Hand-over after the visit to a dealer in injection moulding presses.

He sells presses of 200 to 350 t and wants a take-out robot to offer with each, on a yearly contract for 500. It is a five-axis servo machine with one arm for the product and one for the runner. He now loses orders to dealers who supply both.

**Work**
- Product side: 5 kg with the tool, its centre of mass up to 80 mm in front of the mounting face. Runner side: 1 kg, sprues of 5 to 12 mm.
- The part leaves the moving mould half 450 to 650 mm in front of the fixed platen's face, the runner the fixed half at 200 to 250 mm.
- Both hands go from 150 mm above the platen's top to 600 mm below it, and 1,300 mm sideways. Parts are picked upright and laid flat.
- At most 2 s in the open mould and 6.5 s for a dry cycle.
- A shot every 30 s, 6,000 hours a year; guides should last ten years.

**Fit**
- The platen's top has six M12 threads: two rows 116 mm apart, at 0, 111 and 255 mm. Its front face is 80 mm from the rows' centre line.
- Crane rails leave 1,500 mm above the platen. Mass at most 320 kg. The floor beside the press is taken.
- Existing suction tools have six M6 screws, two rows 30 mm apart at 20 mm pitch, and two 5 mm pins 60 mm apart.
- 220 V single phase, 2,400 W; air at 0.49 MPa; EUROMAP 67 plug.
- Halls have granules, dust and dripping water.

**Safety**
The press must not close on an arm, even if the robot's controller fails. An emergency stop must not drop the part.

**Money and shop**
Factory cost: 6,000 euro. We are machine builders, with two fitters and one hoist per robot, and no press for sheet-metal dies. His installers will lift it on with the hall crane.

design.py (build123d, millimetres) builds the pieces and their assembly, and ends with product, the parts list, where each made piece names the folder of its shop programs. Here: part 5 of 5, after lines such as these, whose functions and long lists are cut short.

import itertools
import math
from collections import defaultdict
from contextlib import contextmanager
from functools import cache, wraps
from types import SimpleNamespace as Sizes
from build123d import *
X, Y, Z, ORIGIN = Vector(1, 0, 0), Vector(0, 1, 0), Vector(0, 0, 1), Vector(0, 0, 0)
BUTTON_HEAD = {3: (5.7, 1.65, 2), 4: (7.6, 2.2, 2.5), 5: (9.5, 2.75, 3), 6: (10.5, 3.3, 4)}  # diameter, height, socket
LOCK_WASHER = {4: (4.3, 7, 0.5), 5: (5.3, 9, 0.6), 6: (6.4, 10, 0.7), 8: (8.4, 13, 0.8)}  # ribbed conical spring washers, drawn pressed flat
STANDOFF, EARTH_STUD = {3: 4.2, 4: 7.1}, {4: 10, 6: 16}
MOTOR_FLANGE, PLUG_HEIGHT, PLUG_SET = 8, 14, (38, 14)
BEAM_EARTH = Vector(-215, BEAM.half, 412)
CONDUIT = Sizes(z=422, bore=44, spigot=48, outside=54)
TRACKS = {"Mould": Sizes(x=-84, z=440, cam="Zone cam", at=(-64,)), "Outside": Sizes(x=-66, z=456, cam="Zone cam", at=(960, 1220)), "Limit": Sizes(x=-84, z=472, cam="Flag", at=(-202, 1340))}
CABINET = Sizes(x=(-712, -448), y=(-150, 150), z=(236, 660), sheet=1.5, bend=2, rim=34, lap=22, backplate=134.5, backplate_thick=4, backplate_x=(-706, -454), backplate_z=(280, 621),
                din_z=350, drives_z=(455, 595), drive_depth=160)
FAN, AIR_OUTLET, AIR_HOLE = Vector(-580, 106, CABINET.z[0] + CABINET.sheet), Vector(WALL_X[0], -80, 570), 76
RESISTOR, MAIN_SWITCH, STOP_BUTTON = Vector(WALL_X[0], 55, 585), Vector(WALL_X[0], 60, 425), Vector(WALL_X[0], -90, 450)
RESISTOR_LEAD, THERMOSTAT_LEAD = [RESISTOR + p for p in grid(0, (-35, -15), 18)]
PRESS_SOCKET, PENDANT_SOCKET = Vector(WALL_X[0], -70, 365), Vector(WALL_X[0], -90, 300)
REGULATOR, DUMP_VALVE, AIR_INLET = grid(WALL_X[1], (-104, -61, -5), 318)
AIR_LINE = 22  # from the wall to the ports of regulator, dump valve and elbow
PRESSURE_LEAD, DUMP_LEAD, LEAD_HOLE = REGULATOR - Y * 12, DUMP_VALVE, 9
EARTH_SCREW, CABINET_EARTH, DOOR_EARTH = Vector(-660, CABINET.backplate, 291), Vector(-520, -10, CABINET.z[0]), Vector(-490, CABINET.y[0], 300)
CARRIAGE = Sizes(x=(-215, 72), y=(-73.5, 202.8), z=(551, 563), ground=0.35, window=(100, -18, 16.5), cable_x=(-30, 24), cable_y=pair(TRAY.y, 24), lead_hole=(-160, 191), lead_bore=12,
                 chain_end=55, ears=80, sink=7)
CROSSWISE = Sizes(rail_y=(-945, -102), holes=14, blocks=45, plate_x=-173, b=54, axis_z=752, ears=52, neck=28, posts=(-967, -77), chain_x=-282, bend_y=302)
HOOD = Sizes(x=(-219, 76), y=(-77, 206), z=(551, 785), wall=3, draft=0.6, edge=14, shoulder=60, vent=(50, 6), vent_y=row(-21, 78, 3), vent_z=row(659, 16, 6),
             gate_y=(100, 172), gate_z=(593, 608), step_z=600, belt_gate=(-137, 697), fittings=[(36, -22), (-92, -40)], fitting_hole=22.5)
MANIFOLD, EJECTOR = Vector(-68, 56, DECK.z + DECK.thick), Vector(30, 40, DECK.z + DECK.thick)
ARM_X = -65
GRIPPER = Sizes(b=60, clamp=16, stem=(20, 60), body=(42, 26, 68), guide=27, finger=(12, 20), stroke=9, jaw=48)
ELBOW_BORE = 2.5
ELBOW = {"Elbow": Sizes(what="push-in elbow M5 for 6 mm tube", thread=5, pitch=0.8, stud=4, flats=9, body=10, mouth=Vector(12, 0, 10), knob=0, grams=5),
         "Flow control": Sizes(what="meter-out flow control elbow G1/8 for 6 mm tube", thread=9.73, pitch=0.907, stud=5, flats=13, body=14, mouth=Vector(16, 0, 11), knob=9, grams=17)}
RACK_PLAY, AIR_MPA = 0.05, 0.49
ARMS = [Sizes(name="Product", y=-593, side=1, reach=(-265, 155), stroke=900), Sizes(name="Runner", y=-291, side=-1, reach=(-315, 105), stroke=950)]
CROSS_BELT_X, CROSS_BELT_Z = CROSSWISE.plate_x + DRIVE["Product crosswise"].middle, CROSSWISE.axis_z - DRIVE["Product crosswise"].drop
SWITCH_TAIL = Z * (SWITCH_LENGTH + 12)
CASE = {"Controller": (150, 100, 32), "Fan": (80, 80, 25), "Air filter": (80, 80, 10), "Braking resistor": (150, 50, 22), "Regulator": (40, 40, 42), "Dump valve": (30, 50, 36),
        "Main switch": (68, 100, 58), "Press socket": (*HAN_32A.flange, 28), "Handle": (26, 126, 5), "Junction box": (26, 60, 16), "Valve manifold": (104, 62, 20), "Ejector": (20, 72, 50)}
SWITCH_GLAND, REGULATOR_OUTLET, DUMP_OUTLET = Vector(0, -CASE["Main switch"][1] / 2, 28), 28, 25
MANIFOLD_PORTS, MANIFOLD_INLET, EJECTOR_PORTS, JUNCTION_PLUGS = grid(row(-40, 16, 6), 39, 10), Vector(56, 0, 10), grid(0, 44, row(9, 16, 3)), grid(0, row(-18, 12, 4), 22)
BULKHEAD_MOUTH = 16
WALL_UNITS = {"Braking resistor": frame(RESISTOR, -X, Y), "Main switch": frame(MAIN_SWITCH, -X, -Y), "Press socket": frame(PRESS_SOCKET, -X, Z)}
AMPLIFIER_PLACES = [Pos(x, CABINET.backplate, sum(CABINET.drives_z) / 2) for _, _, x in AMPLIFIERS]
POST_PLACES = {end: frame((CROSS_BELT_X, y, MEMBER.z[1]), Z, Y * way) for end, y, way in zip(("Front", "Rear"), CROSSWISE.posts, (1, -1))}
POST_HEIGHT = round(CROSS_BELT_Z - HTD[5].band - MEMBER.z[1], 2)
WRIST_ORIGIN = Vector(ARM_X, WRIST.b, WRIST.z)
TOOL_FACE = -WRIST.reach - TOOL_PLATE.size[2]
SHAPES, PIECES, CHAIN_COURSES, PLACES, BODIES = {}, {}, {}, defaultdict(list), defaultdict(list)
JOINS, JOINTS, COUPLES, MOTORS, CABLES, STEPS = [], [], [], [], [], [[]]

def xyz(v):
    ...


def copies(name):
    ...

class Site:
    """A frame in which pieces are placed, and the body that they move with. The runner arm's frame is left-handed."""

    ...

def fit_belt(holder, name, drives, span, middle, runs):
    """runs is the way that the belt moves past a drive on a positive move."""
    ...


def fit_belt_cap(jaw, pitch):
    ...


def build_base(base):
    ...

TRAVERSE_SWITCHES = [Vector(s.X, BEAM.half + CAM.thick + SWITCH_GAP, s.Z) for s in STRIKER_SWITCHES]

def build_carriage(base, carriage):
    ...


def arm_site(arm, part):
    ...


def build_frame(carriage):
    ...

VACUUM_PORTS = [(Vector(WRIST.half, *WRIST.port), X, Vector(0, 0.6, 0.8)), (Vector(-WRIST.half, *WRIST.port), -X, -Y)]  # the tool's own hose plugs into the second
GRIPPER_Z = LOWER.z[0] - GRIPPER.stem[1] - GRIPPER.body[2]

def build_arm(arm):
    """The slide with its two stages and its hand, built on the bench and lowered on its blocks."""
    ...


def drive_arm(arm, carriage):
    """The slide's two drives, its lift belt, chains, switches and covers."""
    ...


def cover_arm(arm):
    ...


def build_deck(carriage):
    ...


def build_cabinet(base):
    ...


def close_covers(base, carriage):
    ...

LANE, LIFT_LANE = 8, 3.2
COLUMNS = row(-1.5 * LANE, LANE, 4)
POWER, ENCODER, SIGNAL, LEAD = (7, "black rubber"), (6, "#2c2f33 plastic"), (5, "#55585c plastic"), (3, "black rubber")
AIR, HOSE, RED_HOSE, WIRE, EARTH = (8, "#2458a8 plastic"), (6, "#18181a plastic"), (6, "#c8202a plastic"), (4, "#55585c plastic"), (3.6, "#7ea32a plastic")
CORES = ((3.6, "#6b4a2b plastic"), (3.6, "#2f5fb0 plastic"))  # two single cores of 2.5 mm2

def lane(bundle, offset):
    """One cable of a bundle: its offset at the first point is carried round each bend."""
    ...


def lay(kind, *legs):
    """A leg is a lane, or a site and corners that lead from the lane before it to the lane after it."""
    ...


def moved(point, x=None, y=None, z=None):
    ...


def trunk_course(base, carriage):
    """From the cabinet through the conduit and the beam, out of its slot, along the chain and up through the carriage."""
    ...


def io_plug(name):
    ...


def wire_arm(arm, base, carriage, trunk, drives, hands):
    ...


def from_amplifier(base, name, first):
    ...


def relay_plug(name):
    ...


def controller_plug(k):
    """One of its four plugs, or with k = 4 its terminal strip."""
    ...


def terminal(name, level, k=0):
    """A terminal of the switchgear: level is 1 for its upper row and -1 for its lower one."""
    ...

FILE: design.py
def wire_cabinet(base):
    front = CABINET.backplate - CABINET.drive_depth - 10
    power, link, sto, bus = [[place.position + Vector(dx, -CABINET.drive_depth - 10, dz) for place in AMPLIFIER_PLACES] for dx, dz in ((-8.5, -40), (-8.5, -10), (8.5, 5), (0, 52))]
    loop = lambda kind, a, b, y: lay(kind, (base, a, moved(a, y=y), moved(b, y=y), b))
    gland = (WALL_UNITS["Main switch"] * Pos(SWITCH_GLAND)).position
    lay((10, POWER[1]), (base, gland - Z * 60, gland + Z * 4))
    earth, door, beam, under = CABINET_EARTH + Z * EARTH_STUD[6], DOOR_EARTH + Y * EARTH_STUD[4], BEAM_EARTH - Y * 20, CONDUIT.z - 17.5
    lay(EARTH, (base, MAIN_SWITCH + Z * 5, moved(MAIN_SWITCH, x=-672) + Z * 5, (-672, 0, 330), moved(earth, z=280), earth))
    lay(EARTH, (base, earth, moved(earth, z=270), moved(earth, x=-560, y=20, z=EARTH_SCREW.Z), moved(EARTH_SCREW, y=60), EARTH_SCREW - Y * (BUTTON_HEAD[4][1] + LOCK_WASHER[4][2])))
    lay(EARTH, (base, earth, moved(earth, z=266), (door.X, -40, 280), moved(door, y=-115), door))
    lay(EARTH, (base, earth, moved(earth, y=0, z=275), (earth.X, 0, under), (-325, 0, under), moved(beam, y=20, z=under), beam))
    for k, core in enumerate(CORES):
        start, breaker, pole = MAIN_SWITCH + Y * (5 * k - 2.5), terminal("Breaker", 1, k), Z * (8 * k - 4)
        lay(core, (base, start, moved(start, x=breaker.X), moved(breaker, y=start.Y), breaker))
        loop(core, terminal("Breaker", -1, k), terminal("Mains filter", -1, k), 50 - 6 * k)
        loop(core, terminal("Mains filter", 1, 2 + k), terminal("Contactor", 1, k), 50 - 6 * k)
        loop(core, terminal("Contactor", -1, k), power[2] + pole, front - 30 - 5 * k)
        for line in (power, link):
            for a, b in zip(line, line[1:]):
                loop(core, a + pole, b + pole, front - 16)
    for line, kind in ((sto, LEAD), (bus, WIRE)):
        for a, b in zip(line, line[1:]):
            loop(kind, a + Z * 4, b - Z * 4, front - 20)
    lay(SIGNAL, (base, RESISTOR_LEAD, moved(RESISTOR_LEAD, x=-693), moved(RESISTOR_LEAD, x=-693, y=front - 28), moved(link[0], y=front - 28), link[0]))
    over, coil = moved(THERMOSTAT_LEAD, x=-660), terminal("Contactor", 1, 3)
    lay(LEAD, (base, THERMOSTAT_LEAD, over, moved(over, y=front - 28), moved(over, y=front - 28, z=397), moved(coil, y=-10, z=397), moved(coil, y=40), coil))
    loop(SIGNAL, terminal("Mains filter", 1, 0), terminal("Power supply", 1, 3), 0)
    loop(LEAD, terminal("Power supply", 1, 0), terminal("Safety relay", 1, 3), 12)
    loop(WIRE, terminal("Safety relay", -1, 0), terminal("Contactor", -1, 2), 14)
    loop(WIRE, terminal("Safety relay", 1, 2), sto[3] - Z * 12, front - 24)
    button, pendant, fan = STOP_BUTTON + X * 28, PENDANT_SOCKET + X * 28, FAN + Vector(40, 0, 12)
    contacts, signals, stops = [PRESS_SOCKET + Vector(0.1, y, z) for y, z in ((-20, 12), (-20, -12), (20, 0))]
    for kind, (level, k), end in ((WIRE, (1, 0), button), (WIRE, (-1, 1), pendant), (POWER, (1, 1), stops)):
        start = terminal("Safety relay", level, k)
        lay(kind, (base, start, moved(start, y=-20), moved(end, x=-640), end))
    supply, safe, dump = terminal("Power supply", -1, 1), terminal("Safety relay", -1, 2), terminal("Safety relay", -1, 3)
    lay(LEAD, (base, supply, moved(supply, y=8), moved(supply, y=8, z=fan.Z + 30), moved(fan, x=supply.X), fan))
    for kind, start, level, k in ((WIRE, supply - X * 11, 325, 3), (SIGNAL, pendant - Z * 4, 320, 0), (SIGNAL, signals, signals.Z, 1), (LEAD, PRESSURE_LEAD, PRESSURE_LEAD.Z, 4)):
        plug, out = controller_plug(k), start + (-Y * 40 if k == 3 else -X * 30 if k == 4 else X * 12)
        lay(kind, (base, start, out, moved(plug, z=level), plug))
    lay(LEAD, (base, dump, moved(dump, y=DUMP_LEAD.Y, z=DUMP_LEAD.Z), DUMP_LEAD))
    instant, end = dump + Z * 5, controller_plug(4) + X * 42
    lay(WIRE, (base, instant, moved(instant, y=16), moved(end, z=340), end))
    lay(WIRE, (base, controller_plug(2), moved(controller_plug(2), z=420), moved(bus[0] - Z * 4, y=front - 45), bus[0] - Z * 4))
    for kind, name, strip_x in ((SIGNAL, "Controller", 30), (WIRE, "Arms", -30)):
        plug, end = relay_plug(name), controller_plug(4) + X * strip_x
        lay(kind, (base, plug, moved(plug, z=400), moved(end, z=340), end))
    plug = relay_plug("Controller") + X * 6
    lay(WIRE, (base, safe, moved(safe, y=plug.Y), moved(plug, z=400), plug))
    plug = relay_plug("Press")
    lay(POWER, (base, plug, moved(plug, z=620), moved(plug, y=contacts.Y, z=570), moved(contacts, x=plug.X), contacts))


def lay_cables(base, carriage, drives, hands):
    trunk = trunk_course(base, carriage)
    air, line, power, encoder = [lane(trunk, Vector(0, column, -LANE)) for column in COLUMNS]
    for kind, first, plug in zip((POWER, ENCODER), (power, encoder), drives["Traverse"].plugs):
        top, end = first[-1][1], plug + X * (PLUG_HEIGHT / 2)
        lay(kind, from_amplifier(base, "Traverse", first), first, (carriage, top + Z * 8, moved(end, x=top.X), end))
    source, top = controller_plug(4) - X * 20, line[-1][1]
    lay(POWER, (base, source, moved(source, z=line[0][1].Z), moved(line[0][1], x=-560)), line, (carriage, moved(top, z=755), moved(io_plug("Line"), z=746), io_plug("Line")))
    top, inlet, outside = air[-1][1], MANIFOLD + MANIFOLD_INLET, X * AIR_LINE
    lay(AIR, (base, DUMP_VALVE + outside + Y * DUMP_OUTLET, AIR_INLET + outside - Y * BULKHEAD_MOUTH))
    lay(AIR, (base, AIR_INLET - X * 14, AIR_INLET - X * 45, moved(air[0][1], x=AIR_INLET.X - 45)), air, (carriage, moved(top, z=756), moved(inlet, x=14, z=756), moved(inlet, x=14), inlet))
    valve, nozzle, front = MANIFOLD + MANIFOLD_PORTS[5], EJECTOR + EJECTOR_PORTS[0], 114.5
    lay(HOSE, (carriage, valve, moved(valve, y=front), moved(nozzle, y=front), nozzle))
    valve, blow_off = MANIFOLD + MANIFOLD_PORTS[0], EJECTOR + EJECTOR_PORTS[2]
    lay(HOSE, (carriage, valve, moved(valve, y=front), moved(valve, y=front, z=750), moved(blow_off, y=front), blow_off))
    for name, tip, offset in zip(TRACKS, TRAVERSE_SWITCHES, (Vector(-2, -1), Vector(2, -1), Vector(0, 2))):
        tail, hole = tip + Y * SWITCH_TAIL.Z, Vector(*CARRIAGE.lead_hole, 500) + offset
        lay(LEAD, (carriage, tail, moved(tail, y=hole.Y), hole, moved(hole, z=745), moved(io_plug(name), z=745), io_plug(name)))
    coils, buzzer = MANIFOLD + Vector(30, -20, CASE["Valve manifold"][2] + 32), Vector(*HOOD.fittings[0], HOOD.z[1] - 28)
    lay(LEAD, (carriage, io_plug("Valves"), moved(io_plug("Valves"), z=750), moved(coils, z=750), coils))
    lay(LEAD, (carriage, io_plug("Buzzer"), moved(io_plug("Buzzer"), z=730), moved(buzzer, z=730), buzzer))
    for arm in ARMS:
        wire_arm(arm, base, carriage, trunk, drives, hands[arm.name])
    wire_cabinet(base)


def build_robot():
    base = Site("base")
    carriage = build_base(base)
    drives = {"Traverse": build_carriage(base, carriage)}
    build_frame(carriage)
    hoses = {arm.name: build_arm(arm) for arm in ARMS}
    for arm in ARMS:
        drives[f"{arm.name} crosswise"], drives[f"{arm.name} lift"] = drive_arm(arm, carriage)
    fit_belt(carriage, "Crosswise", [drives[f"{arm.name} crosswise"] for arm in ARMS], CROSSWISE.posts[1] - CROSSWISE.posts[0], Vector(CROSS_BELT_X, sum(CROSSWISE.posts) / 2, CROSS_BELT_Z), -Y)
    for place in POST_PLACES.values():
        fit_belt_cap(carriage.at(place * Pos(0, 0, POST_HEIGHT)), 5)
    for arm in ARMS:
        cover_arm(arm)
    build_deck(carriage)
    build_cabinet(base)
    close_covers(base, carriage)
    lay_cables(base, carriage, drives, hoses)


if __name__ == "__main__":
    build_robot()
    assembly = Compound(children=[
        *copies("Pedestal"),  # Pedestal
        *copies("Beam"),  # Beam
        *copies("Traverse jaw"),  # Traverse jaw
        *copies("Tension lug"),  # Tension lug
        *copies("Tray bracket"),  # Tray bracket
        *copies("Tray"),  # Tray
        *copies("Traverse stop"),  # Traverse stop
        *copies("Flag"),  # Flag
        *copies("Zone cam"),  # Zone cam
        *copies("Saddle bar"),  # Saddle bar
        *copies("Carriage plate"),  # Carriage plate
        *copies("Striker"),  # Striker
        *copies("Tray bearer"),  # Tray bearer
        *copies("Traverse drive plate"),  # Traverse drive plate
        *copies("Idler 8M"),  # Idler 8M
        *copies("Idler pin 8M for plate 15"),  # Idler pin 8M for plate 15
        *copies("Belt cap 8M"),  # Belt cap 8M
        *copies("Cable bracket"),  # Cable bracket
        *copies("Far member"),  # Far member
        *copies("End plate"),  # End plate
        *copies("Near member"),  # Near member
        *copies("Frame tray"),  # Frame tray
        *copies("Front belt post"),  # Front belt post
        *copies("Rear belt post"),  # Rear belt post
        *copies("Crosswise lug"),  # Crosswise lug
        *copies("Upper stage"),  # Upper stage
        *copies("Catch"),  # Catch
        *copies("Tension block"),  # Tension block
        *copies("Stage end"),  # Stage end
        *copies("Lift jaw"),  # Lift jaw
        *copies("Return pin"),  # Return pin
        *copies("Lower stage"),  # Lower stage
        *copies("Wrist flange"),  # Wrist flange
        *copies("Rack"),  # Rack
        *copies("Wrist housing"),  # Wrist housing
        *copies("Pinion"),  # Pinion
        *copies("Pivot"),  # Pivot
        *copies("Wrist arm"),  # Wrist arm
        *copies("Tool plate"),  # Tool plate
        *copies("Stage clamp"),  # Stage clamp
        *copies("Arm flag"),  # Arm flag
        *copies("Lift stop"),  # Lift stop
        *copies("Doubling jaw"),  # Doubling jaw
        *copies("Upright"),  # Upright
        *copies("Anvil"),  # Anvil
        *copies("Clamp spacer"),  # Clamp spacer
        *copies("Cheek"),  # Cheek
        *copies("Far cheek"),  # Far cheek
        *copies("Slide plate"),  # Slide plate
        *copies("Runner lower stage"),  # Runner lower stage
        *copies("Gripper clamp"),  # Gripper clamp
        *copies("Gripper stem"),  # Gripper stem
        *copies("Jaw"),  # Jaw
        *copies("Runner slide plate"),  # Runner slide plate
        *copies("Crosswise drive plate"),  # Crosswise drive plate
        *copies("Idler 5M"),  # Idler 5M
        *copies("Idler pin 5M for plate 12"),  # Idler pin 5M for plate 12
        *copies("Product lift plate"),  # Product lift plate
        *copies("Idler pin 5M for plate 15"),  # Idler pin 5M for plate 15
        *copies("Belt cap 5M"),  # Belt cap 5M
        *copies("Mast"),  # Mast
        *copies("Pulley cover"),  # Pulley cover
        *copies("Runner lift plate"),  # Runner lift plate
        *copies("Runner pulley cover"),  # Runner pulley cover
        *copies("Arm cover"),  # Arm cover
        *copies("Valve deck"),  # Valve deck
        *copies("IO board"),  # IO board
        *copies("Root cap"),  # Root cap
        *copies("Shelf"),  # Shelf
        *copies("Hanger post"),  # Hanger post
        *copies("Hanger plate"),  # Hanger plate
        *copies("Cabinet floor"),  # Cabinet floor
        *copies("Cabinet wall"),  # Cabinet wall
        *copies("Cabinet side"),  # Cabinet side
        *copies("Cabinet roof"),  # Cabinet roof
        *copies("Backplate"),  # Backplate
        *copies("Relay board"),  # Relay board
        *copies("Door"),  # Door
        *copies("Nose cap"),  # Nose cap
        *copies("Hood"),  # Hood
        *copies("End cover"),  # End cover
        *copies("Beam grommet"),  # Beam grommet
        *copies("Traverse rail"),  # Traverse rail
        *copies("Ball block 25"),  # Ball block 25
        *copies("Traverse chain end"),  # Traverse chain end
        *copies("Traverse absorber"),  # Traverse absorber
        *copies("Carriage grommet"),  # Carriage grommet
        *copies("Lead grommet"),  # Lead grommet
        *copies("Inductive switch"),  # Inductive switch
        *copies("Reducer 90 case"),  # Reducer 90 case
        *copies("Reducer 90 input"),  # Reducer 90 input
        *copies("Reducer 90 output"),  # Reducer 90 output
        *copies("Pulley 8M x 24 bore 22"),  # Pulley 8M x 24 bore 22
        *copies("Bearing 6001 inner ring"),  # Bearing 6001 inner ring
        *copies("Bearing 6001 outer ring"),  # Bearing 6001 outer ring
        *copies("Stator 750 W"),  # Stator 750 W
        *copies("Rotor 750 W"),  # Rotor 750 W
        *copies("Traverse belt"),  # Traverse belt
        *copies("Traverse belt bight"),  # Traverse belt bight
        *copies("Traverse chain"),  # Traverse chain

        *copies("Crosswise chain end"),  # Crosswise chain end
        *copies("Crosswise rail"),  # Crosswise rail
        *copies("Ball block 20"),  # Ball block 20
        *copies("Buffer 16"),  # Buffer 16
        *copies("Return pulley"),  # Return pulley
        *copies("Bearing 6900 inner ring"),  # Bearing 6900 inner ring
        *copies("Bearing 6900 outer ring"),  # Bearing 6900 outer ring
        *copies("Doubling belt"),  # Doubling belt
        *copies("Lower stage rail"),  # Lower stage rail
        *copies("Flip cylinder"),  # Flip cylinder
        *copies("Flip piston"),  # Flip piston
        *copies("Rack bush"),  # Rack bush
        *copies("Wrist absorber"),  # Wrist absorber
        *copies("Stop pad"),  # Stop pad
        *copies("Flow control"),  # Flow control
        *copies("Elbow"),  # Elbow
        *copies("Ball block 15"),  # Ball block 15
        *copies("Lift chain end"),  # Lift chain end
        *copies("Lift rail"),  # Lift rail
        *copies("Gripper"),  # Gripper
        *copies("Gripper finger"),  # Gripper finger
        *copies("Reducer 70 case"),  # Reducer 70 case
        *copies("Reducer 70 input"),  # Reducer 70 input
        *copies("Reducer 70 output"),  # Reducer 70 output
        *copies("Pulley 5M x 24 bore 16"),  # Pulley 5M x 24 bore 16
        *copies("Stator 400 W"),  # Stator 400 W
        *copies("Rotor 400 W"),  # Rotor 400 W
        *copies("Pulley 5M x 30 bore 22"),  # Pulley 5M x 30 bore 22
        *copies("Stator 750 W with brake"),  # Stator 750 W with brake
        *copies("Rotor 750 W with brake"),  # Rotor 750 W with brake
        *copies("Product lift belt"),  # Product lift belt
        *copies("Product lift belt bight"),  # Product lift belt bight
        *copies("Junction box"),  # Junction box
        *copies("Lift chain"),  # Lift chain
        *copies("Crosswise chain"),  # Crosswise chain
        *copies("Vacuum switch"),  # Vacuum switch
        *copies("Pulley 5M x 30 bore 16"),  # Pulley 5M x 30 bore 16
        *copies("Stator 400 W with brake"),  # Stator 400 W with brake
        *copies("Rotor 400 W with brake"),  # Rotor 400 W with brake
        *copies("Runner lift belt"),  # Runner lift belt
        *copies("Runner lift belt bight"),  # Runner lift belt bight
        *copies("Crosswise belt"),  # Crosswise belt
        *copies("Crosswise belt bight"),  # Crosswise belt bight
        *copies("Deck pillar"),  # Deck pillar
        *copies("Valve manifold"),  # Valve manifold
        *copies("Ejector"),  # Ejector
        *copies("Conduit"),  # Conduit
        *copies("Earth stud M6"),  # Earth stud M6
        *copies("Cabinet grommet"),  # Cabinet grommet
        *copies("Fan"),  # Fan
        *copies("Air filter"),  # Air filter
        *copies("Braking resistor"),  # Braking resistor
        *copies("Main switch"),  # Main switch
        *copies("Press socket"),  # Press socket
        *copies("Regulator"),  # Regulator
        *copies("Dump valve"),  # Dump valve
        *copies("Mains gland"),  # Mains gland
        *copies("Servo drive 750 W"),  # Servo drive 750 W
        *copies("Servo drive 400 W"),  # Servo drive 400 W
        *copies("Top-hat rail"),  # Top-hat rail
        *copies("Controller"),  # Controller
        *copies("Breaker"),  # Breaker
        *copies("Mains filter"),  # Mains filter
        *copies("Contactor"),  # Contactor
        *copies("Safety relay"),  # Safety relay
        *copies("Power supply"),  # Power supply
        *copies("Stop button"),  # Stop button
        *copies("Pendant socket"),  # Pendant socket
        *copies("Bulkhead elbow"),  # Bulkhead elbow
        *copies("Door seal"),  # Door seal
        *copies("Earth stud M4"),  # Earth stud M4
        *copies("Handle"),  # Handle
        *copies("Buzzer"),  # Buzzer
        *copies("Breather"),  # Breather
        *copies("Button screw M4x6"),  # Button screw M4x6
        *copies("Button screw M4x8"),  # Button screw M4x8
        *copies("Button screw M4x10"),  # Button screw M4x10
        *copies("Button screw M4x12"),  # Button screw M4x12
        *copies("Button screw M4x16"),  # Button screw M4x16
        *copies("Button screw M4x20"),  # Button screw M4x20
        *copies("Button screw M6x12"),  # Button screw M6x12
        *copies("Cap screw M3x6"),  # Cap screw M3x6
        *copies("Cap screw M4x6"),  # Cap screw M4x6
        *copies("Cap screw M4x8"),  # Cap screw M4x8
        *copies("Cap screw M4x12"),  # Cap screw M4x12
        *copies("Cap screw M4x14"),  # Cap screw M4x14
        *copies("Cap screw M4x16"),  # Cap screw M4x16
        *copies("Cap screw M4x20"),  # Cap screw M4x20
        *copies("Cap screw M4x25"),  # Cap screw M4x25
        *copies("Cap screw M4x30"),  # Cap screw M4x30
        *copies("Cap screw M4x40"),  # Cap screw M4x40
        *copies("Cap screw M4x45"),  # Cap screw M4x45
        *copies("Cap screw M5x12"),  # Cap screw M5x12
        *copies("Cap screw M5x16"),  # Cap screw M5x16
        *copies("Cap screw M5x20"),  # Cap screw M5x20
        *copies("Cap screw M5x25"),  # Cap screw M5x25
        *copies("Cap screw M5x30"),  # Cap screw M5x30
        *copies("Cap screw M5x55"),  # Cap screw M5x55
        *copies("Cap screw M5x100"),  # Cap screw M5x100
        *copies("Cap screw M6x10"),  # Cap screw M6x10
        *copies("Cap screw M6x12"),  # Cap screw M6x12
        *copies("Cap screw M6x16"),  # Cap screw M6x16
        *copies("Cap screw M6x20"),  # Cap screw M6x20
        *copies("Cap screw M6x25"),  # Cap screw M6x25
        *copies("Cap screw M6x30"),  # Cap screw M6x30
        *copies("Cap screw M6x35"),  # Cap screw M6x35
        *copies("Cap screw M6x45"),  # Cap screw M6x45
        *copies("Cap screw M6x55"),  # Cap screw M6x55
        *copies("Cap screw M6x60"),  # Cap screw M6x60
        *copies("Cap screw M8x12"),  # Cap screw M8x12
        *copies("Cap screw M8x16"),  # Cap screw M8x16
        *copies("Cap screw M8x20"),  # Cap screw M8x20
        *copies("Cap screw M8x25"),  # Cap screw M8x25
        *copies("Cap screw M8x35"),  # Cap screw M8x35
        *copies("Cap screw M8x40"),  # Cap screw M8x40
        *copies("Cap screw M10x25"),  # Cap screw M10x25
        *copies("Cap screw M10x30"),  # Cap screw M10x30
        *copies("Cap screw M12x20"),  # Cap screw M12x20
        *copies("Clinch nut M4"),  # Clinch nut M4
        *copies("Clinch nut M6"),  # Clinch nut M6
        *copies("Countersunk screw M4x8"),  # Countersunk screw M4x8
        *copies("Countersunk screw M4x12"),  # Countersunk screw M4x12
        *copies("Cover sleeve"),  # Cover sleeve
        *copies("Dowel 4x20"),  # Dowel 4x20
        *copies("Dowel 4x24"),  # Dowel 4x24
        *copies("Dowel 8x20"),  # Dowel 8x20
        *copies("Lock nut M10"),  # Lock nut M10
        *copies("Lock nut M16"),  # Lock nut M16
        *copies("Lock nut M22"),  # Lock nut M22
        *copies("Lock nut M25"),  # Lock nut M25
        *copies("Lock washer M4"),  # Lock washer M4
        *copies("Lock washer M5"),  # Lock washer M5
        *copies("Lock washer M6"),  # Lock washer M6
        *copies("Lock washer M8"),  # Lock washer M8
        *copies("Nut ISO4032 M4"),  # Nut ISO4032 M4
        *copies("Nut ISO4032 M6"),  # Nut ISO4032 M6
        *copies("Nut ISO4032 M8"),  # Nut ISO4032 M8
        *copies("Nut ISO4035 M8x1"),  # Nut ISO4035 M8x1
        *copies("Nut ISO10511 M4"),  # Nut ISO10511 M4
        *copies("Set screw M4x6"),  # Set screw M4x6
        *copies("Standoff M3"),  # Standoff M3
        *copies("Standoff M4"),  # Standoff M4
        *copies("Washer DIN 988 shim 12 x 15 x 0.5"),  # Washer DIN 988 shim 12 x 15 x 0.5
        *copies("Washer ISO7089 M4"),  # Washer ISO7089 M4
        *copies("Washer ISO7089 M6"),  # Washer ISO7089 M6
        *copies("Washer ISO7089 M8"),  # Washer ISO7089 M8
        *copies("Washer shaft end M6"),  # Washer shaft end M6
        *copies("Washer shaft end M8"),  # Washer shaft end M8
    ])

    product_arm, runner_arm = ARMS
    down = {"product lift": product_arm.stroke / 2 - 50, "runner lift": runner_arm.stroke / 2 - 50}
    mouth = ELBOW["Elbow"].mouth
    to_ejector, from_tool = [xyz(arm_site(product_arm, "slide").point(WRIST_ORIGIN + spot + way * mouth.Z + hose * mouth.X)) for spot, way, hose in VACUUM_PORTS]
    product = {
        "name": "Five-axis servo take-out robot with two telescopic arms",
        "yearly": 500,
        "stands": False,
        "mounted": ["Pedestal-1"],  # bolted on the press's fixed platen, inside the guarded cell that the press's gates close
        "edge": [0, -1, 80],  # the platen ends here, and the arms go down beside it
        "pieces": PIECES,
        "bodies": dict(BODIES),
        "joins": JOINS,
        "joints": JOINTS,
        "couples": COUPLES,
        "drives": MOTORS,
        "tools": [{"on": "Tool plate-1", "at": xyz(arm_site(product_arm, "slide").point(WRIST_ORIGIN + Y * TOOL_FACE)), "payload_kg": 5},
                  {"on": "Gripper-1", "at": xyz(arm_site(runner_arm, "slide").point(ARM_X, GRIPPER.b, GRIPPER_Z - GRIPPER.jaw)), "payload_kg": 1}],
        # 220 V, 11 A, in cores of 2.5 mm2: mains cord, main switch, breaker, filter, then the 24 V supply and, through the contactor, the five servo drives.
        # Earth: the cord's core goes to the stud in the cabinet's floor, and from there a wire each to backplate, door and beam; the motors have theirs in their cables.
        # 24 V, 6.3 A from that supply: controller, safety relay, fan, relay board and, by the I/O cable, the I/O board and its switches.
        # Traverse and product lift motors: a 750 W drive each, 4.5 A and 14 A peak, by a chain cable of 4 x 0.75 mm2 and an encoder cable.
        # Both crosswise motors and the runner lift motor: a 400 W drive each, 2.8 A and 8.5 A peak, by the same two cables.
        # Lift brakes, 24 V 0.5 A each: relays K1 and K2 of the relay board, by a lead of 2 x 0.34 mm2 each.
        # Safety relay, inputs in two channels: the stop button, the pendant's stop button, the press's stop contacts, and its gate contacts or the pendant's enabling switch.
        # Its instant outputs: both stop channels to the press, the controller's quick stop, and the safe 24 V of the dump valve, the valve coils and the mould-area contact.
        # One cable takes quick stop and safe 24 V to the controller's terminal strip; from there the safe 24 V goes on in the I/O cable.
        # Its outputs after 0.5 s, when the axes stand: safe torque off on all five drives, the brakes' 24 V, and the contactor, whose mirror contact it checks.
        # Without mains, each drive shorts its motor, which then brakes its axis.
        # EUROMAP 67, by relays K3 to K6: enable mould close, robot mode, enable ejector back, enable ejector forward. The press's signals go to the controller.
        # Mould area free is hard-wired: both arm-up switches work K7 and K8 in series, and the outside switch works K9 beside them.
        # Air pressure switch: an input of the controller. Braking resistor: the DC link, which two cores carry from drive to drive.
        # The resistor's thermostat has a lead of its own, and lies in series with the contactor's coil.
        # Six valve coils and the buzzer: outputs of the I/O board. Traverse switches for mould zone, outside zone and both limits: its inputs, by their own leads.
        # Crosswise home, arm up, vacuum, wrist and grip switches: each slide's junction box, and its signal cable to the I/O board.
        # Air at 0.49 MPa: regulator, dump valve, bulkhead elbow, 8 mm tube, manifold; 6 mm tubes to the flip cylinder, the gripper, and through the ejector to the tool.
        # The fourth valve blows through the ejector's blow-off port into the vacuum line, and so lets the part go.
        # At a stop the supply is dumped; the closed-centre valves of wrist and gripper hold both where they are, and the ejector's non-return valve holds the part.
        # The pendant is a hand unit on a cable of its own, and is left out: the cables end at its socket.
        "cables": CABLES,
        "order": STEPS[0],
        "show": [
            {"move": down, "seconds": 0.5},
            {"move": {"product crosswise": -100, "runner crosswise": 90}, "seconds": 0.25},
            {"move": {"jaw 1": GRIPPER.stroke, "jaw 2": GRIPPER.stroke}, "seconds": 0.1},
            {"move": {"product crosswise": 0, "runner crosswise": 0}, "seconds": 0.25},
            {"move": {"product lift": 0, "runner lift": 0}, "seconds": 0.5},
            {"move": {"traverse": 900, "wrist": 90, "product crosswise": -50, "runner crosswise": -50}, "seconds": 1.0},  # on a traverse the slides stay within 650 and 400 out
            {"move": {"jaw 1": 0, "jaw 2": 0}, "seconds": 0.2},
            {"move": {"traverse": 1300, "product lift": 300}, "seconds": 0.8},
            {"move": {"product lift": 0}, "seconds": 0.5},
            {"move": {"traverse": 0, "wrist": 0, "product crosswise": 0, "runner crosswise": 0}, "seconds": 1.4}],
        "spec": {"grams": 280000, "volts": 220, "watts": 2400,
                 "loads": [{"in": name, "bar": AIR_MPA * 10} for name in ("Flip cylinder-1", "Gripper-1")],
                 "flows": [{"of": "air", "bar": 0.9, "in": from_tool, "out": to_ejector, "bore": ELBOW_BORE}]},  # the vacuum through the wrist; all other air runs in hoses and bought units
    }
